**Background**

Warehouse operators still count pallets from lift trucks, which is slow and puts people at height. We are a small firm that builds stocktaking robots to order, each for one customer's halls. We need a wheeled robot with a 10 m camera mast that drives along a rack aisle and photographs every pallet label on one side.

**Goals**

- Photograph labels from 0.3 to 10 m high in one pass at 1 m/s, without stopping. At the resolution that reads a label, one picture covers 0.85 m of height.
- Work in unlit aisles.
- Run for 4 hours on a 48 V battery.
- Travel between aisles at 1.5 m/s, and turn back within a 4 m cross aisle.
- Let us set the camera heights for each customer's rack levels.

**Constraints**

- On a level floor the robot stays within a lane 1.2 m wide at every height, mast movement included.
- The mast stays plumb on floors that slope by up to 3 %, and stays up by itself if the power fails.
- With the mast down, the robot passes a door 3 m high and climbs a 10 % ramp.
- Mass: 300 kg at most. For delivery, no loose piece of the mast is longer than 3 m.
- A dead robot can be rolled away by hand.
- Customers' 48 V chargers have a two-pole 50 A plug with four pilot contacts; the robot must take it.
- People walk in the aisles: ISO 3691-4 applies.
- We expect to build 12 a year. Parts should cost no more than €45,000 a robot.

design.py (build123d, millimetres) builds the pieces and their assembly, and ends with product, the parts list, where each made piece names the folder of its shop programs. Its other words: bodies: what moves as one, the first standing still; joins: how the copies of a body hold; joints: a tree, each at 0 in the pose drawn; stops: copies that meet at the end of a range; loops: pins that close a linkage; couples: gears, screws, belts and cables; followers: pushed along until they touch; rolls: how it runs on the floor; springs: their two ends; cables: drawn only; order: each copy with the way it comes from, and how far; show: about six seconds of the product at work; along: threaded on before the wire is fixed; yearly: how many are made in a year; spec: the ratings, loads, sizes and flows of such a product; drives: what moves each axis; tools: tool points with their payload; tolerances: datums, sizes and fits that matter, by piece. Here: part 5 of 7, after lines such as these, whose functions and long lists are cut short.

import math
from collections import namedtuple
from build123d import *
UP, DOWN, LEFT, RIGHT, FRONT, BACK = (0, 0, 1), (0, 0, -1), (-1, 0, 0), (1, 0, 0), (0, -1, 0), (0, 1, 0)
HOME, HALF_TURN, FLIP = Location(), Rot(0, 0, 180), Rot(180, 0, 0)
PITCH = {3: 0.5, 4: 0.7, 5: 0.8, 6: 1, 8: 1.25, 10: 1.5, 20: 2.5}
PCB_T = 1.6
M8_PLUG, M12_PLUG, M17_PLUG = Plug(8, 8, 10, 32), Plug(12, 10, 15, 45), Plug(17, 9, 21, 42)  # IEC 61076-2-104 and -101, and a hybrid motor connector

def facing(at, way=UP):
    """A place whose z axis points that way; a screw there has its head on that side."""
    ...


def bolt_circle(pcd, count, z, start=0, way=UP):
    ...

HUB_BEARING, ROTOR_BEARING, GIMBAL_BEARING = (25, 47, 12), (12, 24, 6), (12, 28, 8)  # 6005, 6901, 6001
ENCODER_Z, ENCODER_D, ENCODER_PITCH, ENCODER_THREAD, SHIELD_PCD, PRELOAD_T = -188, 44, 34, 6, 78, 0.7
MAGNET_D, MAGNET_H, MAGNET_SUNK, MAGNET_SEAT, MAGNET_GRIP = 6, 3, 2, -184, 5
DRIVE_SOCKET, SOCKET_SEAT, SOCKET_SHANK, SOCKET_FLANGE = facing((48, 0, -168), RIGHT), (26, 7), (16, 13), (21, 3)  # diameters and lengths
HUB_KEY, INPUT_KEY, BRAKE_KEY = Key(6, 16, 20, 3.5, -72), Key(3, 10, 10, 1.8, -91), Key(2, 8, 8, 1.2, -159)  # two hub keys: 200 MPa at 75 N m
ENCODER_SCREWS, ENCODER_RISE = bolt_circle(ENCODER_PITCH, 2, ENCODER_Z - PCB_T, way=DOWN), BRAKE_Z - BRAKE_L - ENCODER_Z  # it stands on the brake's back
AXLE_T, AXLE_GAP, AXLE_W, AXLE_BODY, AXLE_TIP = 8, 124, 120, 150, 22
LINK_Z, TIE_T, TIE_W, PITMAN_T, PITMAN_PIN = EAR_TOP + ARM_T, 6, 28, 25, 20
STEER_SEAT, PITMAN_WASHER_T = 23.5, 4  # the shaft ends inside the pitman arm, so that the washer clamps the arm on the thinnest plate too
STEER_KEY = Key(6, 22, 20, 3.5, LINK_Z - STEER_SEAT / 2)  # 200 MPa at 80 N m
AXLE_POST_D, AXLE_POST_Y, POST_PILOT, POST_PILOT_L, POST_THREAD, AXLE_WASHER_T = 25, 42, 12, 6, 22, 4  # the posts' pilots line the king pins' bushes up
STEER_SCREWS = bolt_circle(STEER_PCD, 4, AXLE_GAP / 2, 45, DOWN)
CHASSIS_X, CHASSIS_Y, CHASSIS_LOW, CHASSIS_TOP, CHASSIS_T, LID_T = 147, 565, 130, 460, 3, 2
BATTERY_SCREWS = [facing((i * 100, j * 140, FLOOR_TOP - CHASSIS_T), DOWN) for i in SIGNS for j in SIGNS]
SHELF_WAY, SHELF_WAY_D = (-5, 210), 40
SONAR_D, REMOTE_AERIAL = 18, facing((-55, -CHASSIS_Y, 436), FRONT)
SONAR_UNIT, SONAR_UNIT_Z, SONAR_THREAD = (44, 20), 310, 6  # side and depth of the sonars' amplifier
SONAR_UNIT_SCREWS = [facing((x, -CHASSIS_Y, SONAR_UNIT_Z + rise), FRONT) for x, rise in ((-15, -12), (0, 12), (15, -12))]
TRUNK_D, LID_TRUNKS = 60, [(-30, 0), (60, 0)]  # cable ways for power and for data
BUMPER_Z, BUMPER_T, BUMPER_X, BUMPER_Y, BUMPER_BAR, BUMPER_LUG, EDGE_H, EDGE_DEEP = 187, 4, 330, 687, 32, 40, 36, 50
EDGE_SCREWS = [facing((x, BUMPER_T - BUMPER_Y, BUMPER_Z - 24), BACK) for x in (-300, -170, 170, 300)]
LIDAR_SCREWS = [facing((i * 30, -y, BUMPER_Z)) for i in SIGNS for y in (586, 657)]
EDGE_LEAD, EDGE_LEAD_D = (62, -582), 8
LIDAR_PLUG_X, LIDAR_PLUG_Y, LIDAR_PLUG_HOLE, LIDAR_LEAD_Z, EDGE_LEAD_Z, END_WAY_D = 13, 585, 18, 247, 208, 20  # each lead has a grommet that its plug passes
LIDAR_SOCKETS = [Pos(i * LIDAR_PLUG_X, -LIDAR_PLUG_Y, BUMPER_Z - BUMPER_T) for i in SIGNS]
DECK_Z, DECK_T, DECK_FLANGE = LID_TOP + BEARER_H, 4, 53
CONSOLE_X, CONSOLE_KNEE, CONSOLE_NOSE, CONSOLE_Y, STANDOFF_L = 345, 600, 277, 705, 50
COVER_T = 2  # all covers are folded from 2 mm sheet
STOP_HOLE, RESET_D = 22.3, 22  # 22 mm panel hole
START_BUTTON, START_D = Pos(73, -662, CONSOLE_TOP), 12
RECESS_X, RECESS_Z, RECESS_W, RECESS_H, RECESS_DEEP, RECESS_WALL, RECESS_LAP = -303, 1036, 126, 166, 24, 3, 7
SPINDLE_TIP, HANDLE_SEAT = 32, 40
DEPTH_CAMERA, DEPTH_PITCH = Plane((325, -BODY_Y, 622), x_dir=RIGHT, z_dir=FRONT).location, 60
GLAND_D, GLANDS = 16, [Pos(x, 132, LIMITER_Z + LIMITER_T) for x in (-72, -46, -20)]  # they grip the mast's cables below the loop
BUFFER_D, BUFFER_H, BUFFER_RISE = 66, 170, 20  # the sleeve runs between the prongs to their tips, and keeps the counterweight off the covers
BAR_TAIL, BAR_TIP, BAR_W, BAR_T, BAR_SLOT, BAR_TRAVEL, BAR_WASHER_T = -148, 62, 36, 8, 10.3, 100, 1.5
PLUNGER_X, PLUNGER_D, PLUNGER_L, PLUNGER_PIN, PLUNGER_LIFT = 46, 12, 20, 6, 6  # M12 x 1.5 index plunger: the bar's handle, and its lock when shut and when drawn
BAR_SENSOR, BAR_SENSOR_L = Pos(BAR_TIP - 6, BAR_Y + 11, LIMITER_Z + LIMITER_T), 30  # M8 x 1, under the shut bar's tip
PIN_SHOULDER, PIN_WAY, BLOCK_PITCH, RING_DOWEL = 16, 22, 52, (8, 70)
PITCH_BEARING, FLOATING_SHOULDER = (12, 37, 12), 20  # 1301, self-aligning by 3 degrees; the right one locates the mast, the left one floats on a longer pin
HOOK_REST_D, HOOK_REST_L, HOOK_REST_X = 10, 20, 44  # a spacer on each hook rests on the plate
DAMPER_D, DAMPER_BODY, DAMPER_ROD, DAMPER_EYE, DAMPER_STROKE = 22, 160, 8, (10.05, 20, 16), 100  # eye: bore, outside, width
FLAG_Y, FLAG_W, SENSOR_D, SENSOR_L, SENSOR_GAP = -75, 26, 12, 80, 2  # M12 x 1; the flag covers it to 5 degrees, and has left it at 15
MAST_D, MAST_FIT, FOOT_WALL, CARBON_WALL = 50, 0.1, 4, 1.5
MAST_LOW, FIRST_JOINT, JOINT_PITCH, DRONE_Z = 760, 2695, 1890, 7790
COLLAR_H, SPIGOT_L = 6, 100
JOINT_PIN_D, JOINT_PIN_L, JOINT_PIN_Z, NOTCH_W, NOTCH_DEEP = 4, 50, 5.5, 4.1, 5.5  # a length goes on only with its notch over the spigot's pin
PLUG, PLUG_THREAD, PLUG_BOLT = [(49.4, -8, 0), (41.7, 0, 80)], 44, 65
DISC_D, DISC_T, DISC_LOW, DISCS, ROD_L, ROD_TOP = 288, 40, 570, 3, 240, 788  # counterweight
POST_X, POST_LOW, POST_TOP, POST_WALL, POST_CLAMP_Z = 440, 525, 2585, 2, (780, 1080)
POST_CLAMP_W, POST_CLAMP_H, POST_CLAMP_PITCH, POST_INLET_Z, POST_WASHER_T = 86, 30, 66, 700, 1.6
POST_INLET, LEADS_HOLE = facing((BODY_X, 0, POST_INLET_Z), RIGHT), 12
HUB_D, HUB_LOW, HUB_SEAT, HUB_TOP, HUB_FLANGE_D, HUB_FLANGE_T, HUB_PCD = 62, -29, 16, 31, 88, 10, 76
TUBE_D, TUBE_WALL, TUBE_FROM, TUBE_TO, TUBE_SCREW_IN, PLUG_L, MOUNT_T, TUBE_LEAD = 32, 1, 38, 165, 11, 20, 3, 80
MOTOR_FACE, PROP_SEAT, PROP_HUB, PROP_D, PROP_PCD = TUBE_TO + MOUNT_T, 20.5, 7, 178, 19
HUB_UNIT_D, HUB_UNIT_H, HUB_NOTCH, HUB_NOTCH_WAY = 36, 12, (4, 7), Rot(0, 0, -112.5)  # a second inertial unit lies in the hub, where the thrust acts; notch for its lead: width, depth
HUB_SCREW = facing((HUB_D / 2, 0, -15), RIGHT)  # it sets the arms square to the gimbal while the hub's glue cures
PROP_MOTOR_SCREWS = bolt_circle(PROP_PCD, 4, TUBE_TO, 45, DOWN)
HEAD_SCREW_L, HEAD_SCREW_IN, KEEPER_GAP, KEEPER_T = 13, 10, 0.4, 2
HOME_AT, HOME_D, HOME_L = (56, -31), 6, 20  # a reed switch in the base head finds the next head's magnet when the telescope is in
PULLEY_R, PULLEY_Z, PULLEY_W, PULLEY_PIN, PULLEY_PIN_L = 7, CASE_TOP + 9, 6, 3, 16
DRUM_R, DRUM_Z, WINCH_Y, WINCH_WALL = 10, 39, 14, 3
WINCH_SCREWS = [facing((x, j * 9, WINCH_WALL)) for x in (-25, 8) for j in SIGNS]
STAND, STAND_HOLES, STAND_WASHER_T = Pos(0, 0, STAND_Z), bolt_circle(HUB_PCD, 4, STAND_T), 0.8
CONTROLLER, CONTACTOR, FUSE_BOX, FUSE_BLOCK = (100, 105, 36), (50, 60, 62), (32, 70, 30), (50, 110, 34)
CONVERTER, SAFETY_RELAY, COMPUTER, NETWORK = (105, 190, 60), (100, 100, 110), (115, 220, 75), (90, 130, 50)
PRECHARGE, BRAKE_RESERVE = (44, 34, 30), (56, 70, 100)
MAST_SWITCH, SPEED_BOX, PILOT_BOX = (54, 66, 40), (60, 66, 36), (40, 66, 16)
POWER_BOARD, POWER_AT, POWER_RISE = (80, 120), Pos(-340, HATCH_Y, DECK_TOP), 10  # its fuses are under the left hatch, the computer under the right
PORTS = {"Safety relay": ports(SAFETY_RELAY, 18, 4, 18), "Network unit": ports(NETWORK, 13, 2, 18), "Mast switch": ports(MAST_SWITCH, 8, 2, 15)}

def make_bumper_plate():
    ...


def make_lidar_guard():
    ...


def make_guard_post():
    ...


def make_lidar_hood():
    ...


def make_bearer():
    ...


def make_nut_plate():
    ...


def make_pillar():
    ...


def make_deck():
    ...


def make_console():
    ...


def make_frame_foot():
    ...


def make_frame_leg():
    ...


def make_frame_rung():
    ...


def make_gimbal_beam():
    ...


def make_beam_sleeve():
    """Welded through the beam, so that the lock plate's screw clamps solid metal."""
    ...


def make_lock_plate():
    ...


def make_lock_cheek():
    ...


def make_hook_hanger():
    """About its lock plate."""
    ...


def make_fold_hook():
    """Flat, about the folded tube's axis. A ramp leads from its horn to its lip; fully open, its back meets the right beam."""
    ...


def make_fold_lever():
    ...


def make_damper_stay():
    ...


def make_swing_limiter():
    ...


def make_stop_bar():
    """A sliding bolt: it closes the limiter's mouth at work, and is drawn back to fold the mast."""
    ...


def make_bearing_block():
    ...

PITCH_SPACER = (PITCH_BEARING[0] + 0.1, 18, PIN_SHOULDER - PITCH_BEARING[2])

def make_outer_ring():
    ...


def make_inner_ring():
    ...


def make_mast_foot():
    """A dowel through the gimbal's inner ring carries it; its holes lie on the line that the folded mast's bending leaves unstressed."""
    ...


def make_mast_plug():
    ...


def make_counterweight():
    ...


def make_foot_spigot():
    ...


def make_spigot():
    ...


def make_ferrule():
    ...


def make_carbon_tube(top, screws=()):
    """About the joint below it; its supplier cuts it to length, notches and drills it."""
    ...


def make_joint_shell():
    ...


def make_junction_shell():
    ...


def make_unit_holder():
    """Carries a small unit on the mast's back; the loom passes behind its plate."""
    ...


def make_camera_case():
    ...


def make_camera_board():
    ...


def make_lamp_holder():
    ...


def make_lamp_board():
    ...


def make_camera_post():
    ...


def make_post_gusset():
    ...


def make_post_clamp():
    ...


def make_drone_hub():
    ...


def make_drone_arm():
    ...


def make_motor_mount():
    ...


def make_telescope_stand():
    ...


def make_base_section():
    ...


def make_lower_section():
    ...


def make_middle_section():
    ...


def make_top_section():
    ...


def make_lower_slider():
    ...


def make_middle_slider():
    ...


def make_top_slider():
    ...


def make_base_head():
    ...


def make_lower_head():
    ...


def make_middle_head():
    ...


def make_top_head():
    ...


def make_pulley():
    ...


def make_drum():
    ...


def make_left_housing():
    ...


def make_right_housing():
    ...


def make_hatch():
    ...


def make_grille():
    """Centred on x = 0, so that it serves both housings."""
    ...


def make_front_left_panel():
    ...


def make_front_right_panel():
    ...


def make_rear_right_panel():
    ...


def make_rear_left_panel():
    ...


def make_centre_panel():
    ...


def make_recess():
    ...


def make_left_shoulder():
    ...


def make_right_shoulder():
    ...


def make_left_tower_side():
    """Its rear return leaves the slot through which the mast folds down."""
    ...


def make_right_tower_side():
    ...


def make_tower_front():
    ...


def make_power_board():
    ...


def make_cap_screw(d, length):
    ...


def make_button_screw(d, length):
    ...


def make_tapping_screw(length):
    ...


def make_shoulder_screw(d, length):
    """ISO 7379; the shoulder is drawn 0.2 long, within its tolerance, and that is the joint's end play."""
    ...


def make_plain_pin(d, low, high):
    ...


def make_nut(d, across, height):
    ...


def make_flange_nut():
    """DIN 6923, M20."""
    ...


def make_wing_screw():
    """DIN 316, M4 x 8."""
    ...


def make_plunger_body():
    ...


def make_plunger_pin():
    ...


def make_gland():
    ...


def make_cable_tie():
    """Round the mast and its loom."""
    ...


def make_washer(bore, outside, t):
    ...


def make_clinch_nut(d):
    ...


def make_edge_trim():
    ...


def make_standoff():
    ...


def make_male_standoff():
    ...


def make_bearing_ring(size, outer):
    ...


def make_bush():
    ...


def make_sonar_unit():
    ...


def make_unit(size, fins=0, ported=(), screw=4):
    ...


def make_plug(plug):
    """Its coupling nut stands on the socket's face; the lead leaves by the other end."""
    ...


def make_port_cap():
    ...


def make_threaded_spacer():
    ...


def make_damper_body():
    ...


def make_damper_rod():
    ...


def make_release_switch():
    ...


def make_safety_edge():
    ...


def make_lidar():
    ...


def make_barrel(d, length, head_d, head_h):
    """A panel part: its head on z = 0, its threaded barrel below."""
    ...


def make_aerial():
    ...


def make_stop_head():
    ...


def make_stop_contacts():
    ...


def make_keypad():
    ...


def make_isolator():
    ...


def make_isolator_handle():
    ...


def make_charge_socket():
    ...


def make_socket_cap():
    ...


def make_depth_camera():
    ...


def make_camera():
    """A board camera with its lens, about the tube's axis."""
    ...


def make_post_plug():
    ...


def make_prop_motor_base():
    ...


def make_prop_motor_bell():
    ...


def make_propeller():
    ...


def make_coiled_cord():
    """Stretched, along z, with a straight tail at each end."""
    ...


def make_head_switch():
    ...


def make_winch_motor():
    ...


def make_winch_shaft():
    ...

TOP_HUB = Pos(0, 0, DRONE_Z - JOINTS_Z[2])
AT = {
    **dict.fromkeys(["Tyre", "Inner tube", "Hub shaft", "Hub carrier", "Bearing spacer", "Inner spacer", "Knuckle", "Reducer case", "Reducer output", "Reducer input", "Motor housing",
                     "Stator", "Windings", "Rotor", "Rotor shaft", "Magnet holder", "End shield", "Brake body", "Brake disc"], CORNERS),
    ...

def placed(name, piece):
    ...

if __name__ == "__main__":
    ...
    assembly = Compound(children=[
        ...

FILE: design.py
        *placed("Tie rod bush", make_bush()),  # Tie rod bush
        *placed("Pitman pin", make_shoulder_screw(10, 10)),  # Pitman pin
        *placed("Steering arm pin", make_shoulder_screw(10, 10)),  # Steering arm pin
        *placed("Axle bolt", make_cap_screw(8, 12)),  # Axle bolt
        *placed("Bumper plate", make_bumper_plate()),  # Bumper plate
        *placed("Bumper screw", make_cap_screw(6, 12)),  # Bumper screw
        *placed("Safety edge", make_safety_edge()),  # Safety edge
        *placed("Edge screw", make_button_screw(5, 12)),  # Edge screw
        *placed("Lidar", make_lidar()),  # Lidar
        *placed("Lidar plug", make_plug(M12_PLUG)),  # Lidar plug
        *placed("Lidar screw", make_button_screw(5, 12)),  # Lidar screw
        *placed("Guard post", make_guard_post()),  # Guard post
        *placed("Lidar guard", make_lidar_guard()),  # Lidar guard
        *placed("Guard screw", make_button_screw(6, 16)),  # Guard screw
        *placed("Lidar hood", make_lidar_hood()),  # Lidar hood
        *placed("Hood screw", make_cap_screw(4, 12)),  # Hood screw
        *placed("Sonar", make_barrel(SONAR_D, 45, 22, 4)),  # Sonar
        *placed("Sonar nut", make_nut(SONAR_D, 24, 4)),  # Sonar nut
        *placed("Sonar unit", make_sonar_unit()),  # Sonar unit
        *placed("Sonar unit screw", make_button_screw(3, 8)),  # Sonar unit screw
        *placed("Aerial", make_aerial()),  # Aerial
        *placed("Aerial nut", make_nut(6, 10, 5.2)),  # Aerial nut
        *placed("Bearer", make_bearer()),  # Bearer
        *placed("Bearer screw", make_cap_screw(6, 16)),  # Bearer screw
        *placed("Pillar", make_pillar()),  # Pillar
        *placed("Pillar bolt", make_cap_screw(6, 90)),  # Pillar bolt
        *placed("Deck", make_deck()),  # Deck
        *placed("Console", make_console()),  # Console
        *placed("Console standoff", make_standoff()),  # Console standoff
        *placed("Standoff screw", make_button_screw(5, 12)),  # Standoff screw
        *placed("Console screw", make_button_screw(5, 10)),  # Console screw
        *placed("Stop button body", make_barrel(RESET_D, 13, 29.5, 20)),  # Stop button body
        *placed("Stop button head", make_stop_head()),  # Stop button head
        *placed("Stop button nut", make_washer(RESET_D, 29, 6)),  # Stop button nut
        *placed("Stop button contacts", make_stop_contacts()),  # Stop button contacts
        *placed("Reset button", make_barrel(RESET_D, 32, 28, 10)),  # Reset button
        *placed("Release switch", make_release_switch()),  # Release switch
        *placed("Panel nut", make_nut(RESET_D, 27, 3)),  # Panel nut

        *placed("Start button", make_barrel(START_D, 20, 14, 3)),  # Start button
        *placed("Start button nut", make_nut(START_D, 14, 2)),  # Start button nut
        *placed("Keypad", make_keypad()),  # Keypad
        *placed("Converter", make_unit(CONVERTER, fins=11)),  # Converter
        *placed("Deck fuses", make_unit(FUSE_BLOCK)),  # Deck fuses
        *placed("Drone contactor", make_unit(CONTACTOR)),  # Drone contactor
        *placed("Drone precharge", make_unit(PRECHARGE)),  # Drone precharge
        *placed("Charge contactor", make_unit(CONTACTOR)),  # Charge contactor
        *placed("Brake reserve", make_unit(BRAKE_RESERVE)),  # Brake reserve
        *placed("Safety relay", make_unit(SAFETY_RELAY, ported=PORTS["Safety relay"])),  # Safety relay
        *placed("Computer", make_unit(COMPUTER, fins=13)),  # Computer
        *placed("Network unit", make_unit(NETWORK, ported=PORTS["Network unit"])),  # Network unit
        *placed("Unit plug", make_plug(M8_PLUG)),  # Unit plug
        *placed("Deck unit screw", make_cap_screw(4, 8)),  # Deck unit screw
        *placed("Power board", make_power_board()),  # Power board
        *placed("Board standoff", make_male_standoff()),  # Board standoff
        *placed("Board screw", make_cap_screw(3, 6)),  # Board screw
        *placed("Frame foot", make_frame_foot()),  # Frame foot
        *placed("Frame leg", make_frame_leg()),  # Frame leg
        *placed("Frame rung", make_frame_rung()),  # Frame rung
        *placed("Gimbal beam", make_gimbal_beam()),  # Gimbal beam
        *placed("Beam sleeve", make_beam_sleeve()),  # Beam sleeve
        *placed("Nut plate", make_nut_plate()),  # Nut plate
        *placed("Foot bolt", make_cap_screw(8, 25)),  # Foot bolt
        *placed("Swing limiter", make_swing_limiter()),  # Swing limiter
        *placed("Limiter screw", make_cap_screw(5, 35)),  # Limiter screw
        *placed("Limiter nut", make_nut(5, 8, 6.2)),  # Limiter nut
        *placed("Gland", make_gland()),  # Gland
        *placed("Gland nut", make_nut(GLAND_D, 20, 4)),  # Gland nut
        *placed("Bar pin", make_shoulder_screw(10, 10)),  # Bar pin
        *placed("Bar pin nut", make_nut(8, 13, 6.8)),  # Bar pin nut
        *placed("Bar washer", make_washer(10.2, 20, BAR_WASHER_T)),  # Bar washer
        *placed("Stop bar", make_stop_bar()),  # Stop bar
        *placed("Plunger body", make_plunger_body()),  # Plunger body
        *placed("Plunger pin", make_plunger_pin()),  # Plunger pin
        *placed("Plunger nut", make_nut(PLUNGER_D, 18, 6)),  # Plunger nut
        *placed("Bar sensor", make_plain_pin(8, -BAR_SENSOR_L, -0.3)),  # Bar sensor
        *placed("Bar sensor nut", make_nut(8, 13, 4)),  # Bar sensor nut
        *placed("Lock plate", make_lock_plate()),  # Lock plate
        *placed("Lock cheek", make_lock_cheek()),  # Lock cheek
        *placed("Cheek screw", make_cap_screw(5, 16)),  # Cheek screw
        *placed("Lock screw", make_cap_screw(6, 70)),  # Lock screw
        *placed("Lock nut", make_nut(6, 10, 7)),  # Lock nut
        *placed("Hook hanger", make_hook_hanger()),  # Hook hanger
        *placed("Hanger screw", make_cap_screw(6, 30)),  # Hanger screw
        *placed("Fold hook", make_fold_hook()),  # Fold hook
        *placed("Hook pin", make_shoulder_screw(10, 10)),  # Hook pin
        *placed("Hook lock", make_shoulder_screw(10, 10)),  # Hook lock
        *placed("Hook washer", make_washer(10.2, 20, BAR_WASHER_T)),  # Hook washer
        *placed("Hook spacer", make_threaded_spacer()),  # Hook spacer
        *placed("Hook screw", make_button_screw(5, 16)),  # Hook screw
        *placed("Fold lever", make_fold_lever()),  # Fold lever
        *placed("Lever screw", make_cap_screw(6, 55)),  # Lever screw
        *placed("Damper stay", make_damper_stay()),  # Damper stay
        *placed("Stay screw", make_cap_screw(6, 10)),  # Stay screw
        *placed("Damper body", make_damper_body()),  # Damper body
        *placed("Damper rod", make_damper_rod()),  # Damper rod
        *placed("Damper pin", make_shoulder_screw(10, DAMPER_EYE[2])),  # Damper pin
        *placed("Damper washer", make_washer(8.4, 21, AXLE_WASHER_T)),  # Damper washer
        *placed("Upright sensor", make_plain_pin(SENSOR_D, -SENSOR_L, 0)),  # Upright sensor
        *placed("Upright sensor nut", make_nut(SENSOR_D, 18, 6)),  # Upright sensor nut
        *placed("Bearing block", make_bearing_block()),  # Bearing block
        *placed("Block screw", make_cap_screw(6, 16)),  # Block screw
        *placed("Pitch bearing outer ring", make_bearing_ring(PITCH_BEARING, outer=True)),  # Pitch bearing outer ring
        *placed("Pitch bearing inner ring", make_bearing_ring(PITCH_BEARING, outer=False)),  # Pitch bearing inner ring
        *placed("Pitch pin", make_shoulder_screw(12, PIN_SHOULDER)),  # Pitch pin
        *placed("Pitch spacer", make_washer(*PITCH_SPACER)),  # Pitch spacer
        *placed("Floating pitch pin", make_shoulder_screw(12, FLOATING_SHOULDER)),  # Floating pitch pin
        *placed("Outer ring", make_outer_ring()),  # Outer ring
        *placed("Roll bearing outer ring", make_bearing_ring(GIMBAL_BEARING, outer=True)),  # Roll bearing outer ring
        *placed("Roll bearing inner ring", make_bearing_ring(GIMBAL_BEARING, outer=False)),  # Roll bearing inner ring
        *placed("Roll pin", make_shoulder_screw(12, PIN_SHOULDER)),  # Roll pin
        *placed("Inner ring", make_inner_ring()),  # Inner ring
        *placed("Ring dowel", make_plain_pin(RING_DOWEL[0], 0, RING_DOWEL[1])),  # Ring dowel
        *placed("Mast foot", make_mast_foot()),  # Mast foot
        *placed("Buffer", make_washer(MAST_D + MAST_FIT, BUFFER_D, BUFFER_H)),  # Buffer
        *placed("Mast plug", make_mast_plug()),  # Mast plug
        *placed("Cross bolt", make_cap_screw(8, 60)),  # Cross bolt
        *placed("Cross bolt nut", make_nut(8, 13, 9.2)),  # Cross bolt nut
        *placed("Weight rod", make_plain_pin(20, -ROD_L, 0)),  # Weight rod
        *placed("Counterweight", make_counterweight()),  # Counterweight
        *placed("Weight nut", make_flange_nut()),  # Weight nut
        *placed("Rod lock nut", make_nut(20, 30, 18)),  # Rod lock nut
        *placed("Foot spigot", make_foot_spigot()),  # Foot spigot
        *placed("Spigot", make_spigot()),  # Spigot
        *placed("Mast tube", make_carbon_tube(JOINT_PITCH - COLLAR_H / 2)),  # Mast tube
        *placed("Top mast tube", make_carbon_tube(TOP_HUB.position.Z + HUB_SEAT, [TOP_HUB * HUB_SCREW])),  # Top mast tube
        *placed("Ferrule", make_ferrule()),  # Ferrule
        *placed("Joint pin", make_plain_pin(JOINT_PIN_D, 0, JOINT_PIN_L)),  # Joint pin
        *placed("Joint bolt", make_cap_screw(5, 65)),  # Joint bolt
        *placed("Joint nut", make_nut(5, 8, 6.2)),  # Joint nut
        *placed("Junction shell", make_junction_shell()),  # Junction shell
        *placed("Joint shell", make_joint_shell()),  # Joint shell
        *placed("Shell screw", make_tapping_screw(13)),  # Shell screw
        *placed("Cable tie", make_cable_tie()),  # Cable tie
        *placed("Unit holder", make_unit_holder()),  # Unit holder
        *placed("Holder clamp screw", make_tapping_screw(13)),  # Holder clamp screw
        *placed("Holder unit screw", make_tapping_screw(9.5)),  # Holder unit screw
        *placed("Inertial unit", make_unit(PILOT_BOX, screw=3)),  # Inertial unit
        *placed("Autopilot", make_unit(PILOT_BOX, screw=3)),  # Autopilot
        *placed("Mast switch", make_unit(MAST_SWITCH, ported=PORTS["Mast switch"], screw=3)),  # Mast switch
        *placed("Switch plug", make_plug(M8_PLUG)),  # Switch plug
        *placed("Port cap", make_port_cap()),  # Port cap
        *placed("Speed controller", make_unit(SPEED_BOX, fins=9, screw=3)),  # Speed controller
        *placed("Winch driver", make_unit(PILOT_BOX, screw=3)),  # Winch driver
        *placed("Camera case", make_camera_case()),  # Camera case
        *placed("Case clamp screw", make_tapping_screw(13)),  # Case clamp screw
        *placed("Camera", make_camera()),  # Camera
        *placed("Camera board", make_camera_board()),  # Camera board
        *placed("Camera screw", make_tapping_screw(13)),  # Camera screw
        *placed("Lamp holder", make_lamp_holder()),  # Lamp holder
        *placed("Lamp clamp screw", make_tapping_screw(13)),  # Lamp clamp screw
        *placed("Lamp board", make_lamp_board()),  # Lamp board
        *placed("Lamp screw", make_tapping_screw(9.5)),  # Lamp screw
        *placed("Camera post", make_camera_post()),  # Camera post
        *placed("Post plug", make_post_plug()),  # Post plug
        *placed("Post gusset", make_post_gusset()),  # Post gusset
        *placed("Gusset screw", make_cap_screw(5, 10)),  # Gusset screw
        *placed("Post clamp", make_post_clamp()),  # Post clamp
        *placed("Post washer", make_washer(6.4, 18, POST_WASHER_T)),  # Post washer
        *placed("Post bolt", make_cap_screw(6, 80)),  # Post bolt
        *placed("Post clinch nut", make_clinch_nut(6)),  # Post clinch nut
        *placed("Drone hub", make_drone_hub()),  # Drone hub
        *placed("Hub screw", make_tapping_screw(9.5)),  # Hub screw
        *placed("Drone arm", make_drone_arm()),  # Drone arm
        *placed("Motor mount", make_motor_mount()),  # Motor mount
        *placed("Drone arm screw", make_cap_screw(3, 40)),  # Drone arm screw
        *placed("Drone arm nut", make_nut(3, 5.5, 4)),  # Drone arm nut
        *placed("Propeller motor base", make_prop_motor_base()),  # Propeller motor base
        *placed("Propeller motor bell", make_prop_motor_bell()),  # Propeller motor bell
        *placed("Propeller motor screw", make_cap_screw(3, 6)),  # Propeller motor screw
        *placed("Propeller", make_propeller()),  # Propeller
        *placed("Propeller nut", make_nut(5, 8, 6.2)),  # Propeller nut
        *placed("Telescope stand", make_telescope_stand()),  # Telescope stand
        *placed("Hub inertial unit", make_plain_pin(HUB_UNIT_D, -HUB_UNIT_H, 0)),  # Hub inertial unit
        *placed("Stand screw", make_cap_screw(4, 25)),  # Stand screw
        *placed("Stand washer", make_washer(4.3, 9, STAND_WASHER_T)),  # Stand washer
        *placed("Stand nut", make_nut(4, 7, 5)),  # Stand nut
        *placed("Base section", make_base_section()),  # Base section
        *placed("Lower section", make_lower_section()),  # Lower section
        *placed("Middle section", make_middle_section()),  # Middle section
        *placed("Top section", make_top_section()),  # Top section
        *placed("Lower slider", make_lower_slider()),  # Lower slider
        *placed("Middle slider", make_middle_slider()),  # Middle slider
        *placed("Top slider", make_top_slider()),  # Top slider
        *placed("Base head", make_base_head()),  # Base head
        *placed("Lower head", make_lower_head()),  # Lower head
        *placed("Middle head", make_middle_head()),  # Middle head
        *placed("Top head", make_top_head()),  # Top head
        *placed("Head screw", make_tapping_screw(HEAD_SCREW_L)),  # Head screw
        *placed("Home switch", make_plain_pin(HOME_D, -HOME_L, 0)),  # Home switch
        *placed("Home magnet", make_plain_pin(MAGNET_D, 0, MAGNET_H)),  # Home magnet
        *placed("Head switch", make_head_switch()),  # Head switch
        *placed("Coiled cord", make_coiled_cord()),  # Coiled cord
        *placed("Pulley", make_pulley()),  # Pulley
        *placed("Pulley pin", make_plain_pin(PULLEY_PIN, 0, PULLEY_PIN_L)),  # Pulley pin
        *placed("Winch motor", make_winch_motor()),  # Winch motor
        *placed("Winch shaft", make_winch_shaft()),  # Winch shaft
        *placed("Winch screw", make_cap_screw(3, 8)),  # Winch screw
        *placed("Drum", make_drum()),  # Drum
        *placed("Drum screw", make_plain_pin(3, -6, 0)),  # Drum screw
        *placed("Left housing", make_left_housing()),  # Left housing
        *placed("Right housing", make_right_housing()),  # Right housing
        *placed("Hatch", make_hatch()),  # Hatch
        *placed("Front left panel", make_front_left_panel()),  # Front left panel
        *placed("Front right panel", make_front_right_panel()),  # Front right panel
        *placed("Rear right panel", make_rear_right_panel()),  # Rear right panel
        *placed("Rear left panel", make_rear_left_panel()),  # Rear left panel
        *placed("Centre panel", make_centre_panel()),  # Centre panel
        *placed("Grille", make_grille()),  # Grille
        *placed("Left shoulder", make_left_shoulder()),  # Left shoulder
        *placed("Right shoulder", make_right_shoulder()),  # Right shoulder
        *placed("Edge trim", make_edge_trim()),  # Edge trim
        *placed("Left tower side", make_left_tower_side()),  # Left tower side
        *placed("Right tower side", make_right_tower_side()),  # Right tower side
        *placed("Tower front", make_tower_front()),  # Tower front
        *placed("Recess", make_recess()),  # Recess
        *placed("Isolator", make_isolator()),  # Isolator
        *placed("Isolator handle", make_isolator_handle()),  # Isolator handle
        *placed("Isolator screw", make_cap_screw(4, 16)),  # Isolator screw
        *placed("Charge socket", make_charge_socket()),  # Charge socket
        *placed("Socket cap", make_socket_cap()),  # Socket cap
        *placed("Charge socket screw", make_tapping_screw(25)),  # Charge socket screw
        *placed("Whip base", make_barrel(6, 12, 12, 15)),  # Whip base
        *placed("Whip nut", make_nut(6, 10, 5.2)),  # Whip nut
        *placed("Depth camera", make_depth_camera()),  # Depth camera
        *placed("Depth camera screw", make_button_screw(4, 8)),  # Depth camera screw
        *placed("Panel foot screw", make_button_screw(4, 8)),  # Panel foot screw
        *placed("Centre panel screw", make_button_screw(4, 8)),  # Centre panel screw
        *placed("Housing screw", make_button_screw(4, 8)),  # Housing screw
        *placed("Hatch screw", make_button_screw(4, 8)),  # Hatch screw
        *placed("Shoulder cover screw", make_button_screw(4, 8)),  # Shoulder cover screw
        *placed("Tower screw", make_button_screw(4, 8)),  # Tower screw
        *placed("Tower front screw", make_button_screw(4, 8)),  # Tower front screw
        *placed("Tower wing screw", make_wing_screw()),  # Tower wing screw
        *placed("Panel clinch nut", make_clinch_nut(4)),  # Panel clinch nut
        *placed("Housing clinch nut", make_clinch_nut(4)),  # Housing clinch nut
        *placed("Hatch clinch nut", make_clinch_nut(4)),  # Hatch clinch nut
        *placed("Shoulder clinch nut", make_clinch_nut(4)),  # Shoulder clinch nut
        *placed("Tower clinch nut", make_clinch_nut(4)),  # Tower clinch nut
    ])


# Materials, finishes and bought units

STEEL, SHEET_STEEL, SHAFT_STEEL = "mild steel S235", "steel DC01", "steel C45"
ALU, SHEET_ALU, PROFILE_ALU, PA12 = "aluminium 6061-T6", "aluminium 5052-H32", "aluminium 6063-T6", "PA12"
WHITE, BLUE, GREY, BLACK = "white paint", "#14286e paint", "#34363a paint", "black paint"
ANODISED, PLASTIC, RED, RUBBER = "#1b1b1d anodised", "black plastic", "#c81e1e plastic", "black rubber"
TYRE = "ribbed pneumatic tyre 4.80/4.00-8 with inner tube, 420 x 100, 230 kg"
REDUCER = "single-stage cycloidal reducer 25:1, size 80, 80 N m, keyed hollow input, hollow output with two keyways"
MOTOR = "frameless brushless motor 48 V 300 W, 1.25 N m (4 N m peak), stator 70, stack 18, with Hall sensors"
BRAKE = "power-off holding brake 24 V 11 W, 1 N m, 56 across, keyed bore 8, tapped for an encoder"
STEERING = "brushless planetary gear motor 48 V 100 W, 150:1, 40 N m, with an absolute encoder on its output, 80 x 150, keyed shaft 20 x 23.5"
PROP_MOTOR = "brushless propeller motor 48 V, size 2807, 650 rpm a volt, M5 shaft, four M3 on a 19 circle"
WINCH_MOTOR = "self-locking worm gear motor with encoder, 24 V, 30 rpm, 0.5 N m"
ISOLATING_SWITCH = "battery isolator 48 V 100 A for a 22 mm hole, with key handle"
INDEX_PLUNGER = "index plunger M12x1.5, pin 6, travel 6, with rest position"
FOLD_DAMPER = f"hydraulic damper 8/22 with 10 mm eyes, stroke {DAMPER_STROKE}, 1800 N, damped in compression only (200 N s/mm)"
SELF_ALIGNING = "self-aligning ball bearing 1301, 12 x 37 x 12"
MONITORED_CONTACTOR = "DC contactor 48 V 100 A, coil 24 V, with a mirror contact"
PRECHARGER = "precharge unit 48 V: relay, 47 ohm 50 W resistor and bus voltage monitor"
STOP = "emergency stop for a 22 mm hole, with yellow collar, turn to release, 2 NC"


def made(material, finish, **more):
    return {"material": material, "finish": finish, **more}


def bought(name, **more):
    return {"bought": name, **more}


def unit(name, material, finish, grams, threads=None):
    return bought(name, material=material, finish=finish, grams=grams, **({"threads": threads} if threads else {}))


def point(place, x=0, y=0, z=0):
    return [round(v, 3) for v in (place * Pos(x, y, z)).position]


def way(place, x=0, y=0, z=1):
    return [round(v, 5) + 0 for v in (place * Pos(x, y, z)).position - place.position]


def thread(male, d, start, end, pitch=None, place=HOME):
    return {"male": male, "d": d, "pitch": pitch or PITCH[d], "from": point(place, z=start), "to": point(place, z=end)}


def tapped(places, d, depth, start=0):
    return [thread(False, d, -start, -start - depth, place=place) for place in places]


def parallel_key(key):
    return unit(f"parallel key DIN6885 A {key.width} x {key.width} x {key.length}, steel C45", SHAFT_STEEL, "steel", round(key.width**2 * key.length * 0.0072, 1))


def shoulder_screw(d, length):
    size, reach = {10: (8, 13), 12: (10, 16)}[d]
    return unit(f"shoulder screw {d} x {length}, M{size}, ISO 7379, 12.9", "steel", "blackened steel", {10: 14, 12: 23}[d] + round(d * d * length * 0.006), [thread(True, size, -3, -reach)])


def grommet(hole, t):
    return unit(f"rubber cable grommet for a {hole} mm hole in {t} mm sheet", "rubber", RUBBER, round(0.0038 * hole * (1.5 * t + 8.5), 1))


def noses(places, plug):
    return [thread(True, plug.thread, 0, plug.nose, 1, place) for place in places]


def lead_plug(plug, use, grams):
    return unit(f"keyed M{plug.thread} plug {use}, moulded on its lead", "brass and polyurethane", PLASTIC, grams, [thread(False, plug.thread, 0, plug.nose + 1, 1)])


FLANGED_BUSH = unit("flanged sintered bush 10 x 16 x 10, flange 22 x 3", "sintered bronze", "bronze", 11.6)

PIECES = {
    "Chassis floor": made(SHEET_STEEL, WHITE),
    "Chassis side": made(SHEET_STEEL, WHITE),
    "Chassis door": made(SHEET_ALU, WHITE),
    "Chassis end": made(SHEET_STEEL, WHITE),
    "Shelf": made(SHEET_ALU, "aluminium"),
    "Chassis lid": made(SHEET_ALU, "#5a1016 paint"),
    "Lid grommet": grommet(TRUNK_D, LID_T),
    "Shelf grommet": grommet(SHELF_WAY_D, CHASSIS_T),
    "Deck grommet": grommet(TRUNK_D, DECK_T),
    "End grommet": grommet(END_WAY_D, CHASSIS_T),
    "Bumper grommet": grommet(EDGE_LEAD_D, BUMPER_T),
    "Post grommet": grommet(LEADS_HOLE, COVER_T),
    "Inlet grommet": grommet(LEADS_HOLE, POST_WALL + 1),
    "Lead bush": unit("rubber cable bush 8 x 12 x 4", "rubber", RUBBER, 0.3),
    "Floor screw": bought("ISO7380 M5x10"),
    "Shelf screw": bought("ISO7380 M5x10"),
    "Door screw": bought("ISO7380 M5x10"),
    "End screw": bought("ISO7380 M5x10"),
    "Lid screw": bought("ISO7380 M5x8"),
    "Floor clinch nut": bought("CLINCH M5"),
    "Shelf clinch nut": bought("CLINCH M5"),
    "Unit clinch nut": bought("CLINCH M4"),
    "Side clinch nut": bought("CLINCH M5"),
    "Door clinch nut": bought("CLINCH M5"),
    "Rail clinch nut": bought("CLINCH M6"),
    "Bumper clinch nut": bought("CLINCH M6"),
    "Hood clinch nut": bought("CLINCH M4"),
    "Deck clinch nut": bought("CLINCH M5"),
    "Battery": unit("LiFePO4 battery 48 V 50 Ah, 100 A (150 A for 10 s), with protection and thermistor", "steel", "dark grey paint", 23000, tapped(BATTERY_SCREWS, 6, 12, CHASSIS_T)),
    "Battery screw": bought("ISO4762 M6x12"),
    "Cable clip": {**unit("nylon P-clip 10 mm, 10 wide, M4, black", "pa6", PLASTIC, 0.85), "flexible": True},
    "Clip screw": bought("ISO4762 M4x8"),
    "Motor controller": unit("two-channel brushless servo controller 48 V, 2 x 20 A, with brake outputs, a brake release input, STO and safely limited speed", "aluminium", ANODISED, 450),
    "Contactor": unit(MONITORED_CONTACTOR, "aluminium", PLASTIC, 400),
    "Drive precharge": unit(PRECHARGER, "aluminium", ANODISED, 80),
    "Drive fuses": unit("fuse block 58 V 100 A with negative bar, fuses 30, 15 and 30 A", "pa6", PLASTIC, 220),
    "Main fuse": unit("fuse holder with 100 A fuse, 58 V", "aluminium", PLASTIC, 90),
    "Shelf unit screw": bought("ISO4762 M4x8"),
    "Tyre": unit(TYRE, "rubber", RUBBER, 1700),
    "Inner tube": {**unit(TYRE, "butyl rubber", RUBBER, 330), "flexible": True},
    "Rim half": made(SHEET_STEEL, WHITE),
    "Wheel bolt": bought("ISO4762 M8x12"),
    "Rim bolt": bought("ISO7380 M6x12"),
    "Rim nut": bought("ISO7040 M6"),
    "Hub shaft": made(SHAFT_STEEL, "blackened steel"),
    "Hub carrier": made(ALU, ANODISED),
    "Bearing spacer": made(ALU, "aluminium"),
    "Inner spacer": made(ALU, "aluminium"),
    "Hub bearing outer ring": bought("BEARING 6005"),
    "Hub bearing inner ring": bought("BEARING 6005"),
    "Hub seal": unit("rotary shaft seal 30 x 47 x 7, type A, nbr", "rubber", RUBBER, 15.8),
    "Hub circlip": {**unit("shaft circlip DIN 471 25 x 1.2, groove 23.9 x 1.3", "spring steel", "blackened steel", 1.8), "flexible": True},
    "Hub key": parallel_key(HUB_KEY),
    "Knuckle": made(ALU, ANODISED),
    "Reducer case": unit(REDUCER, "steel", "blackened steel", 1350),
    "Reducer output": unit(REDUCER, "steel", "steel", 95),
    "Reducer input": unit(REDUCER, "steel", "steel", 80),
    "Motor housing": made(ALU, ANODISED),
    "Stator": unit(MOTOR, "laminated silicon steel", "steel", 160.6),
    "Windings": unit(MOTOR, "copper, potted", "copper", 110),
    "Rotor": unit(MOTOR, "steel ring with neodymium magnets", "nickel", 112.5),
    "Rotor shaft": made(SHAFT_STEEL, "steel"),
    "Rotor bearing outer ring": bought("BEARING 6901"),
    "Rotor bearing inner ring": bought("BEARING 6901"),
    "Preload washer": unit("bearing preload wave spring 19.4 x 23.8, 1.8 high when free, 40 N as fitted", "spring steel", "blackened steel", 0.5),
    "Input key": parallel_key(INPUT_KEY),
    "Brake key": parallel_key(BRAKE_KEY),
    "End shield": made(SHAFT_STEEL, "blackened steel"),
    "Shield screw": bought("ISO4762 M4x16"),
    "Brake body": unit(BRAKE, "mild steel S235", "zinc steel", 305, tapped(ENCODER_SCREWS, 3, ENCODER_THREAD, PCB_T + ENCODER_RISE)),
    "Brake disc": unit(BRAKE, "steel hub, aluminium disc with linings", "black linings", 25),
    "Brake screw": bought("ISO4762 M3x35"),
    "Magnet holder": made(ALU, "aluminium"),
    "Encoder magnet": unit("encoder magnet 6 x 3, magnetised across its diameter", "neodymium", "nickel", 0.64),
    "Encoder board": made("FR4", "green plastic"),
    "Encoder spacer": unit("spacer sleeve 3.2 x 6 x 6, aluminium", "aluminium", "aluminium", 0.3),
    "Encoder screw": bought("ISO4762 M3x12"),
    "Drive cover": made(PA12, PLASTIC),
    "Drive lid": made(PA12, PLASTIC),
    "Drive socket": unit("keyed M17 hybrid panel socket, 20 A, for motor, brake and encoder", "brass", "nickel", 24, [thread(True, SOCKET_SHANK[0], -0.5, -SOCKET_SHANK[1], 1.5), *noses([Pos(0, 0, SOCKET_FLANGE[1])], M17_PLUG)]),
    "Drive socket nut": unit("thin panel nut M16x1.5, hexagon 19, 3 thick, brass", "brass", "nickel", 2.8, [thread(False, SOCKET_SHANK[0], 0, 3, 1.5)]),
    "Drive plug": lead_plug(M17_PLUG, "for motor, brake and encoder", 40),
    "Drive cover screw": bought("ISO7380 M4x10"),
    "Drive bolt": bought("ISO4762 M6x65"),
    "Lower axle plate": made(STEEL, BLACK),
    "Upper axle plate": made(STEEL, BLACK),
    "Axle post": made(ALU, "aluminium"),
    "Lower post screw": bought("ISO4762 M8x25"),
    "Lower post washer": unit("heavy washer DIN 7349 M8, 8.4 x 21 x 4", "steel", "zinc steel", 9.1),
    "Upper post screw": bought("ISO4762 M8x25"),
    "Upper post washer": unit("heavy washer DIN 7349 M8, 8.4 x 21 x 4", "steel", "zinc steel", 9.1),
    "Lower king bush": FLANGED_BUSH,
    "Upper king bush": FLANGED_BUSH,
    "King pin": shoulder_screw(10, 16),
    "Steering motor": unit(STEERING, "steel", BLACK, 3200, tapped(STEER_SCREWS, 6, 12, AXLE_T)),
    "Steering shaft": unit(STEERING, "steel", "steel", 280, tapped([facing((0, 0, LINK_Z - STEER_SEAT), DOWN)], 8, 19)),
    "Steering motor screw": bought("ISO4762 M6x16"),
    "Steering key": parallel_key(STEER_KEY),
    "Pitman arm": made("structural steel S355", "blackened steel"),
    "Pitman washer": unit("shaft end washer 8.4 x 30 x 4", "steel", "zinc steel", 20.5),
    "Pitman screw": bought("ISO4762 M8x16"),
    "Steering arm": made(STEEL, "blackened steel"),
    "Steering arm screw": bought("ISO4762 M6x25"),
    "Steering arm dowel": bought("ISO2338 6x24"),
    "Tie rod": made(STEEL, "blackened steel"),
    "Tie rod bush": FLANGED_BUSH,
    "Pitman pin": shoulder_screw(10, 10),
    "Steering arm pin": shoulder_screw(10, 10),
    "Axle bolt": bought("ISO4762 M8x12"),
    "Bumper plate": made(STEEL, BLACK),
    "Bumper screw": bought("ISO4762 M6x12"),
    "Safety edge": unit("pressure-sensitive safety bumper 660 x 36 x 50, 24 V, two channels", "foam on an aluminium rail", RUBBER, 550, tapped(EDGE_SCREWS, 5, 10, BUMPER_T)),
    "Edge screw": bought("ISO7380 M5x12"),
    "Lidar": unit("safety lidar 270 degrees, 24 V 8 W, 102 x 102 x 116", "aluminium", "#17485c paint", 1100, tapped(LIDAR_SCREWS, 5, 10, BUMPER_T) + noses(LIDAR_SOCKETS, M12_PLUG)),
    "Lidar plug": lead_plug(M12_PLUG, "for supply or Ethernet", 16),
    "Lidar screw": bought("ISO7380 M5x12"),
    "Guard post": made(ALU, ANODISED),
    "Lidar guard": made(SHEET_STEEL, BLACK),
    "Guard screw": bought("ISO7380 M6x16"),
    "Lidar hood": made(PA12, "white plastic"),
    "Hood screw": bought("ISO4762 M4x12"),
    "Sonar": unit("ultrasonic sensor M18, 24 V", "brass", PLASTIC, 35, [thread(True, SONAR_D, 0, -45, 1)]),
    "Sonar nut": unit("thin panel nut M18x1, hexagon 24, 4 thick, brass", "brass", "nickel", 8.7, [thread(False, SONAR_D, 0, 4, 1)]),
    "Sonar unit": unit("amplifier for two ultrasonic sensors, 24 V 2 W, CAN", "aluminium", ANODISED, 50, tapped(SONAR_UNIT_SCREWS, 3, SONAR_THREAD, CHASSIS_T)),
    "Sonar unit screw": bought("ISO7380 M3x8"),
    "Aerial": unit("stub aerial 2.4 and 5 GHz with M6 stud", "ABS", PLASTIC, 15, [thread(True, 6, 0, -12)]),
    "Aerial nut": bought("ISO4032 M6"),
    "Bearer": made(ALU, BLACK),
    "Bearer screw": bought("ISO4762 M6x16"),
    "Pillar": made(ALU, ANODISED),
    "Pillar bolt": bought("ISO4762 M6x90"),
    "Deck": made(SHEET_ALU, GREY),
    "Console": made(SHEET_ALU, GREY),
    "Console standoff": unit("hexagon standoff M5 x 50, female-female, 8 across flats, brass", "brass", "nickel", 19, tapped([Pos(0, 0, STANDOFF_L), FLIP], 5, 12)),
    "Standoff screw": bought("ISO7380 M5x12"),
    "Console screw": bought("ISO7380 M5x10"),
    "Stop button body": unit(STOP, "pa6", "yellow plastic", 14, [thread(True, RESET_D, -0.5, -13, 1.5)]),
    "Stop button head": unit(STOP, "pa6", RED, 14),
    "Stop button nut": unit(STOP, "pa6", "grey plastic", 4, [thread(False, RESET_D, 0, 6, 1.5)]),
    "Stop button contacts": unit(STOP, "pa6", "grey plastic", 28),
    "Reset button": unit("lit push button 22 mm, 24 V, 1 NO", "pa6", RED, 25, [thread(True, RESET_D, -0.5, -14, 1.5)]),
    "Release switch": unit("key switch 22 mm, 24 V 3 A, 1 NO and 2 NC, key trapped when on", "pa6", PLASTIC, 45, [thread(True, RESET_D, -0.5, -14, 1.5)]),
    "Panel nut": unit("thin panel nut M22x1.5, hexagon 27, 3 thick, brass", "brass", "nickel", 6.5, [thread(False, RESET_D, 0, 3, 1.5)]),
    "Start button": unit("push button 12 mm, 24 V, 1 NO", "brass", "nickel", 9, [thread(True, START_D, -0.5, -12, 1)]),
    "Start button nut": unit("thin panel nut M12x1, hexagon 14, 2 thick, brass", "brass", "nickel", 1, [thread(False, START_D, 0, 2, 1)]),
    "Keypad": unit("self-adhesive membrane keypad with display, 96 x 76, 24 V 2 W, CAN", "ABS", "grey plastic", 65),
    "Converter": unit("DC-DC converter 48 V to 24 V, 500 W", "aluminium", "aluminium", 1100),
    "Deck fuses": unit("fuse block 58 V 100 A with negative bar, fuses 15, 15 and 30 A", "pa6", PLASTIC, 220),
    "Drone contactor": unit(MONITORED_CONTACTOR, "aluminium", PLASTIC, 400),
    "Drone precharge": unit(PRECHARGER, "aluminium", ANODISED, 80),
    "Charge contactor": unit("DC contactor 48 V 50 A with a 40 A fuse and a negative stud, closed by the charger's pilot, with a mirror contact", "aluminium", PLASTIC, 350),
    "Brake reserve": unit("DC back-up unit 24 V 5 A with a 1.5 Ah LiFePO4 pack, charger, protection and thermistor", "aluminium", "dark grey paint", 550),
    "Safety relay": unit("modular two-channel safety controller 24 V, 18 ports, with delayed outputs, contactor monitoring and radio stop receiver", "aluminium", "yellow plastic", 750, noses(PORTS["Safety relay"], M8_PLUG)),
    "Computer": unit("fanless industrial computer 24 V 90 W with solid-state storage", "aluminium", ANODISED, 2200),
    "Network unit": unit("Ethernet switch, 8 ports, with wireless link and camera trigger, 24 V 15 W", "aluminium", ANODISED, 500, noses(PORTS["Network unit"], M8_PLUG)),
    "Unit plug": lead_plug(M8_PLUG, "for signals, supply or Ethernet", 5),
    "Deck unit screw": bought("ISO4762 M4x8"),
    "Power board": made("FR4", "green plastic"),
    "Board standoff": unit("board spacer M3, 10 long, with stud, brass", "brass", "brass", 2.2, [thread(True, 3, 0, -6), thread(False, 3, POWER_RISE, POWER_RISE - 6)]),
    "Board screw": bought("ISO4762 M3x6"),
    "Frame foot": made(STEEL, BLACK),
    "Frame leg": made(STEEL, BLACK),
    "Frame rung": made(STEEL, BLACK),
    "Gimbal beam": made(STEEL, BLACK),
    "Beam sleeve": made(STEEL, BLACK),
    "Nut plate": made(STEEL, "blackened steel"),
    "Foot bolt": bought("ISO4762 M8x25"),
    "Swing limiter": made(STEEL, BLACK),
    "Limiter screw": bought("ISO4762 M5x35"),
    "Limiter nut": bought("ISO7040 M5"),
    "Gland": unit("cable gland M16x1.5 for 4.5 to 10 mm cable", "pa6", PLASTIC, 7, [thread(True, GLAND_D, 0, -8, 1.5)]),
    "Gland nut": unit("lock nut M16x1.5 for a cable gland", "pa6", PLASTIC, 0.7, [thread(False, GLAND_D, 0, 4, 1.5)]),
    "Bar pin": shoulder_screw(10, 10),
    "Bar pin nut": bought("ISO4032 M8"),
    "Bar washer": unit("thrust washer 10.2 x 20 x 1.5, bronze", "bronze", "bronze", 3),
    "Stop bar": made(STEEL, "blackened steel"),
    "Plunger body": unit(INDEX_PLUNGER, "steel", "zinc steel", 16, [thread(True, PLUNGER_D, -1, -PLUNGER_L, 1.5)]),
    "Plunger pin": unit(INDEX_PLUNGER, "steel pin, polyamide knob", PLASTIC, 16),
    "Plunger nut": bought("ISO4035 M12x1.5"),
    "Bar sensor": unit("inductive safety sensor M8x1, flush, 24 V, two channels", "brass", "nickel", 9, [thread(True, 8, -0.3, -BAR_SENSOR_L, 1)]),
    "Bar sensor nut": bought("ISO4035 M8x1"),
    "Lock plate": made("structural steel S355", "blackened steel"),
    "Lock cheek": made(PA12, PLASTIC),
    "Cheek screw": bought("ISO4762 M5x16"),
    "Lock screw": bought("ISO4762 M6x70"),
    "Lock nut": bought("ISO7040 M6"),
    "Hook hanger": made(ALU, ANODISED),
    "Hanger screw": bought("ISO4762 M6x30"),
    "Fold hook": made("structural steel S355", "blackened steel"),
    "Hook pin": shoulder_screw(10, 10),
    "Hook lock": shoulder_screw(10, 10),
    "Hook washer": unit("thrust washer 10.2 x 20 x 1.5, bronze", "bronze", "bronze", 3),

    "Hook spacer": unit("round threaded spacer M5 x 20, 10 across, steel", "steel", "zinc steel", 10, tapped([HOME], 5, HOOK_REST_L)),
    "Hook screw": bought("ISO7380 M5x16"),
    "Fold lever": made(STEEL, "blackened steel"),
    "Lever screw": bought("ISO4762 M6x55"),
    "Damper stay": made(STEEL, "blackened steel"),
    "Stay screw": bought("ISO4762 M6x10"),
    "Damper body": unit(FOLD_DAMPER, "steel", BLACK, 230),
    "Damper rod": unit(FOLD_DAMPER, "steel", "chrome", 90),
    "Damper pin": shoulder_screw(10, DAMPER_EYE[2]),
    "Damper washer": unit("heavy washer DIN 7349 M8, 8.4 x 21 x 4", "steel", "zinc steel", 9.1),
    "Upright sensor": unit("inductive safety sensor M12x1, range 4, 24 V, two channels", "brass", "nickel", 35, [thread(True, SENSOR_D, 0, -50, 1)]),
    "Upright sensor nut": bought("ISO4035 M12x1"),
    "Bearing block": made(ALU, ANODISED),
    "Block screw": bought("ISO4762 M6x16"),
    "Pitch bearing outer ring": unit(SELF_ALIGNING, "steel", "steel", 50),
    "Pitch bearing inner ring": unit(SELF_ALIGNING, "steel", "steel", 17),
    "Pitch pin": shoulder_screw(12, PIN_SHOULDER),
    "Pitch spacer": unit("spacer ring 12.1 x 18 x 4, steel", "steel", "steel", 4.4),
    "Floating pitch pin": shoulder_screw(12, FLOATING_SHOULDER),
    "Outer ring": made(ALU, ANODISED),
    "Roll bearing outer ring": bought("BEARING 6001"),
    "Roll bearing inner ring": bought("BEARING 6001"),
    "Roll pin": shoulder_screw(12, PIN_SHOULDER),
    "Inner ring": made(ALU, ANODISED),
    "Ring dowel": bought("ISO2338 8x70"),
    "Mast foot": made(ALU, ANODISED),
    "Buffer": unit("rubber sleeve 50 x 66 x 170, NBR 60 Shore A", "rubber", RUBBER, 298),
    "Mast plug": made(STEEL, "blackened steel", threads=[thread(False, 20, PLUG[0][1], PLUG[0][1] + PLUG_THREAD)]),
    "Cross bolt": bought("ISO4762 M8x60"),
    "Cross bolt nut": bought("ISO7040 M8"),
    "Weight rod": bought("ROD M20x240"),
    "Counterweight": made(STEEL, BLACK),
    "Weight nut": unit("serrated flange nut DIN 6923 M20", "steel", "zinc steel", 85, [thread(False, 20, 0, 20)]),
    "Rod lock nut": bought("ISO4032 M20"),
    "Foot spigot": made(ALU, ANODISED),
    "Spigot": made(ALU, ANODISED),
    "Mast tube": unit("carbon fibre tube 50 x 47, 1884 long, notched and drilled to order", "carbon fibre", PLASTIC, 670),
    "Top mast tube": unit("carbon fibre tube 50 x 47, 1328 long, notched and drilled to order", "carbon fibre", PLASTIC, 470),
    "Ferrule": made(ALU, ANODISED),
    "Joint pin": bought("ISO2338 4x50"),
    "Joint bolt": bought("ISO4762 M5x65"),
    "Joint nut": bought("ISO7040 M5"),
    "Junction shell": made(PA12, PLASTIC),
    "Joint shell": made(PA12, PLASTIC),
    "Shell screw": bought("TAPPING 2.9x13", finish="blackened steel"),
    "Cable tie": {**unit("releasable cable tie 250 x 4.8", "pa66", "grey plastic", 1.3), "flexible": True},
    "Unit holder": made(PA12, PLASTIC),
    "Holder clamp screw": bought("TAPPING 2.9x13", finish="blackened steel"),
    "Holder unit screw": bought("TAPPING 2.9x9.5", finish="blackened steel"),
    "Inertial unit": unit("inertial unit, 24 V 1 W, CAN", "aluminium", ANODISED, 45),
    "Autopilot": unit("autopilot, 24 V 3 W, CAN", "aluminium", ANODISED, 60),
    "Mast switch": unit("Ethernet switch, 7 M8 ports with 24 V, each limited to 1 or 2 A, and an M8 inlet, 4 W", "aluminium", ANODISED, 130, noses(PORTS["Mast switch"], M8_PLUG)),
    "Switch plug": lead_plug(M8_PLUG, "for signals, supply or Ethernet", 5),
    "Port cap": unit("sealing cap for an M8 socket", "PA6", PLASTIC, 1, [thread(False, M8_PLUG.thread, 0, M8_PLUG.nose + 1, 1)]),
    "Speed controller": unit("four-channel sensorless brushless speed controller 48 V, 4 x 30 A, CAN, in a finned case, with soldered leads", "aluminium", ANODISED, 190),
    "Winch driver": unit("DC motor driver 24 V 3 A with STO, encoder and home switch inputs, CAN", "aluminium", ANODISED, 45),
    "Camera case": made(PA12, PLASTIC),
    "Case clamp screw": bought("TAPPING 2.9x13", finish="blackened steel"),
    "Camera": unit("global-shutter board camera 12 MP with lens, Ethernet, 24 V 3 W", "aluminium", ANODISED, 60),
    "Camera board": made("FR4", PLASTIC),
    "Camera screw": bought("TAPPING 2.9x13", finish="blackened steel"),
    "Lamp holder": made(PA12, PLASTIC),
    "Lamp clamp screw": bought("TAPPING 2.9x13", finish="blackened steel"),
    "Lamp board": made("FR4", PLASTIC),
    "Lamp screw": bought("TAPPING 2.9x9.5", finish="blackened steel"),
    "Camera post": made(ALU, ANODISED),
    "Post plug": unit("end plug for round tube 50 x 2", "polyethylene", PLASTIC, 11.2),
    "Post gusset": made(SHEET_ALU, "aluminium"),
    "Gusset screw": bought("ISO4762 M5x10"),
    "Post clamp": made(PA12, PLASTIC),
    "Post washer": unit("large washer ISO 7093 M6, 6.4 x 18 x 1.6", "steel", "blackened steel", 2.8),
    "Post bolt": bought("ISO4762 M6x80"),
    "Post clinch nut": bought("CLINCH M6"),
    "Drone hub": made(PA12, PLASTIC),
    "Hub screw": bought("TAPPING 2.9x9.5", finish="blackened steel"),
    "Drone arm": made(ALU, ANODISED),
    "Motor mount": made(PA12, PLASTIC),
    "Drone arm screw": bought("ISO4762 M3x40"),
    "Drone arm nut": bought("ISO10511 M3"),
    "Propeller motor base": unit(PROP_MOTOR, "aluminium", ANODISED, 26, tapped(PROP_MOTOR_SCREWS, 3, 3.5, MOUNT_T)),
    "Propeller motor bell": unit(PROP_MOTOR, "aluminium", ANODISED, 20.7, [thread(True, 5, MOTOR_FACE + PROP_SEAT + 4, MOTOR_FACE + PROP_SEAT + 14)]),
    "Propeller motor screw": bought("ISO4762 M3x6"),
    "Propeller": unit("three-blade propeller 7 x 4 inch, bore 5", "PA6-GF30", PLASTIC, 8),
    "Propeller nut": bought("ISO7040 M5"),
    "Telescope stand": made(PA12, PLASTIC),
    "Hub inertial unit": unit("inertial unit 36 x 12, 24 V 1 W, CAN", "aluminium", ANODISED, 18),
    "Stand screw": bought("ISO4762 M4x25"),
    "Stand washer": bought("ISO7089 M4"),
    "Stand nut": bought("ISO10511 M4"),
    "Base section": made(PROFILE_ALU, ANODISED),
    "Lower section": made(PROFILE_ALU, ANODISED),
    "Middle section": made(PROFILE_ALU, ANODISED),
    "Top section": made(PROFILE_ALU, ANODISED),
    "Lower slider": made(PA12, PLASTIC),
    "Middle slider": made(PA12, PLASTIC),
    "Top slider": made(PA12, PLASTIC),
    "Base head": made(PA12, PLASTIC),
    "Lower head": made(PA12, PLASTIC),
    "Middle head": made(PA12, PLASTIC),
    "Top head": made(PA12, PLASTIC),
    "Head screw": bought("TAPPING 2.9x13", finish="blackened steel"),
    "Home switch": unit("reed switch 6 x 20, 24 V, 1 NO", "pa6", PLASTIC, 1),
    "Home magnet": bought("MAGNET 6x3"),
    "Head switch": unit("three-port Ethernet switch module 45 x 26 x 7, 24 V 1 W, with fused ports", "FR4", PLASTIC, 8),
    "Coiled cord": {**unit("coiled polyurethane cord 4 mm for Ethernet and 24 V, coil 18, 100 long when free, 600 at most, pull 2 N", "TPU", RUBBER, 22), "flexible": True},
    "Pulley": made("acetal (POM)", PLASTIC),
    "Pulley pin": bought("ISO2338 3x16"),
    "Winch motor": unit(WINCH_MOTOR, "zinc", BLACK, 147, tapped(WINCH_SCREWS, 3, 7, WINCH_WALL)),
    "Winch shaft": unit(WINCH_MOTOR, "steel", "steel", 8.6),
    "Winch screw": bought("ISO4762 M3x8"),
    "Drum": made(ALU, ANODISED),
    "Drum screw": bought("ISO4026 M3x6"),
    "Left housing": made(SHEET_ALU, WHITE),
    "Right housing": made(SHEET_ALU, WHITE),
    "Hatch": made(SHEET_ALU, WHITE),
    "Front left panel": made(SHEET_ALU, WHITE),
    "Front right panel": made(SHEET_ALU, WHITE),
    "Rear right panel": made(SHEET_ALU, WHITE),
    "Rear left panel": made(SHEET_ALU, WHITE),
    "Centre panel": made(SHEET_ALU, BLUE),
    "Grille": made(SHEET_ALU, GREY),
    "Left shoulder": made(SHEET_ALU, BLUE),
    "Right shoulder": made(SHEET_ALU, BLUE),
    "Edge trim": unit("self-adhesive edge trim 10 x 6 for 2 mm sheet, 185 long", "rubber", "white plastic", 9.5),
    "Left tower side": made(SHEET_ALU, BLUE),
    "Right tower side": made(SHEET_ALU, BLUE),
    "Tower front": made(SHEET_ALU, WHITE),
    "Recess": made(PA12, "grey plastic"),
    "Isolator": unit(ISOLATING_SWITCH, "pa6", PLASTIC, 130, [thread(True, RESET_D, -RECESS_WALL, 20, 1.5), *tapped([Pos(0, 0, SPINDLE_TIP)], 4, 10)]),
    "Isolator handle": unit(ISOLATING_SWITCH, "pa6", RED, 22),
    "Isolator screw": bought("ISO4762 M4x16"),
    "Charge socket": unit("two-pole charging connector 50 A with four pilot contacts", "polycarbonate", RED, 45),
    "Socket cap": unit("dust cap for the charging socket, with its strap", "rubber", RUBBER, 12),
    "Charge socket screw": bought("TAPPING 2.9x25", finish="blackened steel"),
    "Whip base": unit("whip aerial 433 MHz: its base with M6 stud", "brass", PLASTIC, 18, [thread(True, 6, 0, -12)]),
    "Whip nut": bought("ISO4032 M6"),
    "Depth camera": unit("stereo depth camera, 24 V 4 W", "aluminium", ANODISED, 120, tapped(bolt_circle(DEPTH_PITCH, 2, 0, way=DOWN), 4, 8)),
    "Depth camera screw": bought("ISO7380 M4x8"),
    "Panel foot screw": bought("ISO7380 M4x8"),
    "Centre panel screw": bought("ISO7380 M4x8"),
    "Housing screw": bought("ISO7380 M4x8"),
    "Hatch screw": bought("ISO7380 M4x8"),
    "Shoulder cover screw": bought("ISO7380 M4x8"),
    "Tower screw": bought("ISO7380 M4x8"),
    "Tower front screw": bought("ISO7380 M4x8"),
    "Tower wing screw": unit("wing screw M4 x 8, DIN 316, zinc steel", "steel", "zinc steel", 3.5, [thread(True, 4, 0, -8)]),
    "Panel clinch nut": bought("CLINCH M4"),
    "Housing clinch nut": bought("CLINCH M4"),
    "Hatch clinch nut": bought("CLINCH M4"),
    "Shoulder clinch nut": bought("CLINCH M4"),
    "Tower clinch nut": bought("CLINCH M4"),
}
for name, entry in PIECES.items():
    if "bought" not in entry:
        entry["folder"] = name.lower().replace(" ", "_")

PLACE = {f"{name}-{n}": place for name, places in AT.items() for n, place in enumerate(places, 1)}


def copies(*names, share=0, of=1):
    """The copies of these pieces; with share and of, one of so many equal parts of each list."""
    return [f"{name}-{n + 1}" for name in names for n in range(share * len(AT[name]) // of, (share + 1) * len(AT[name]) // of)]
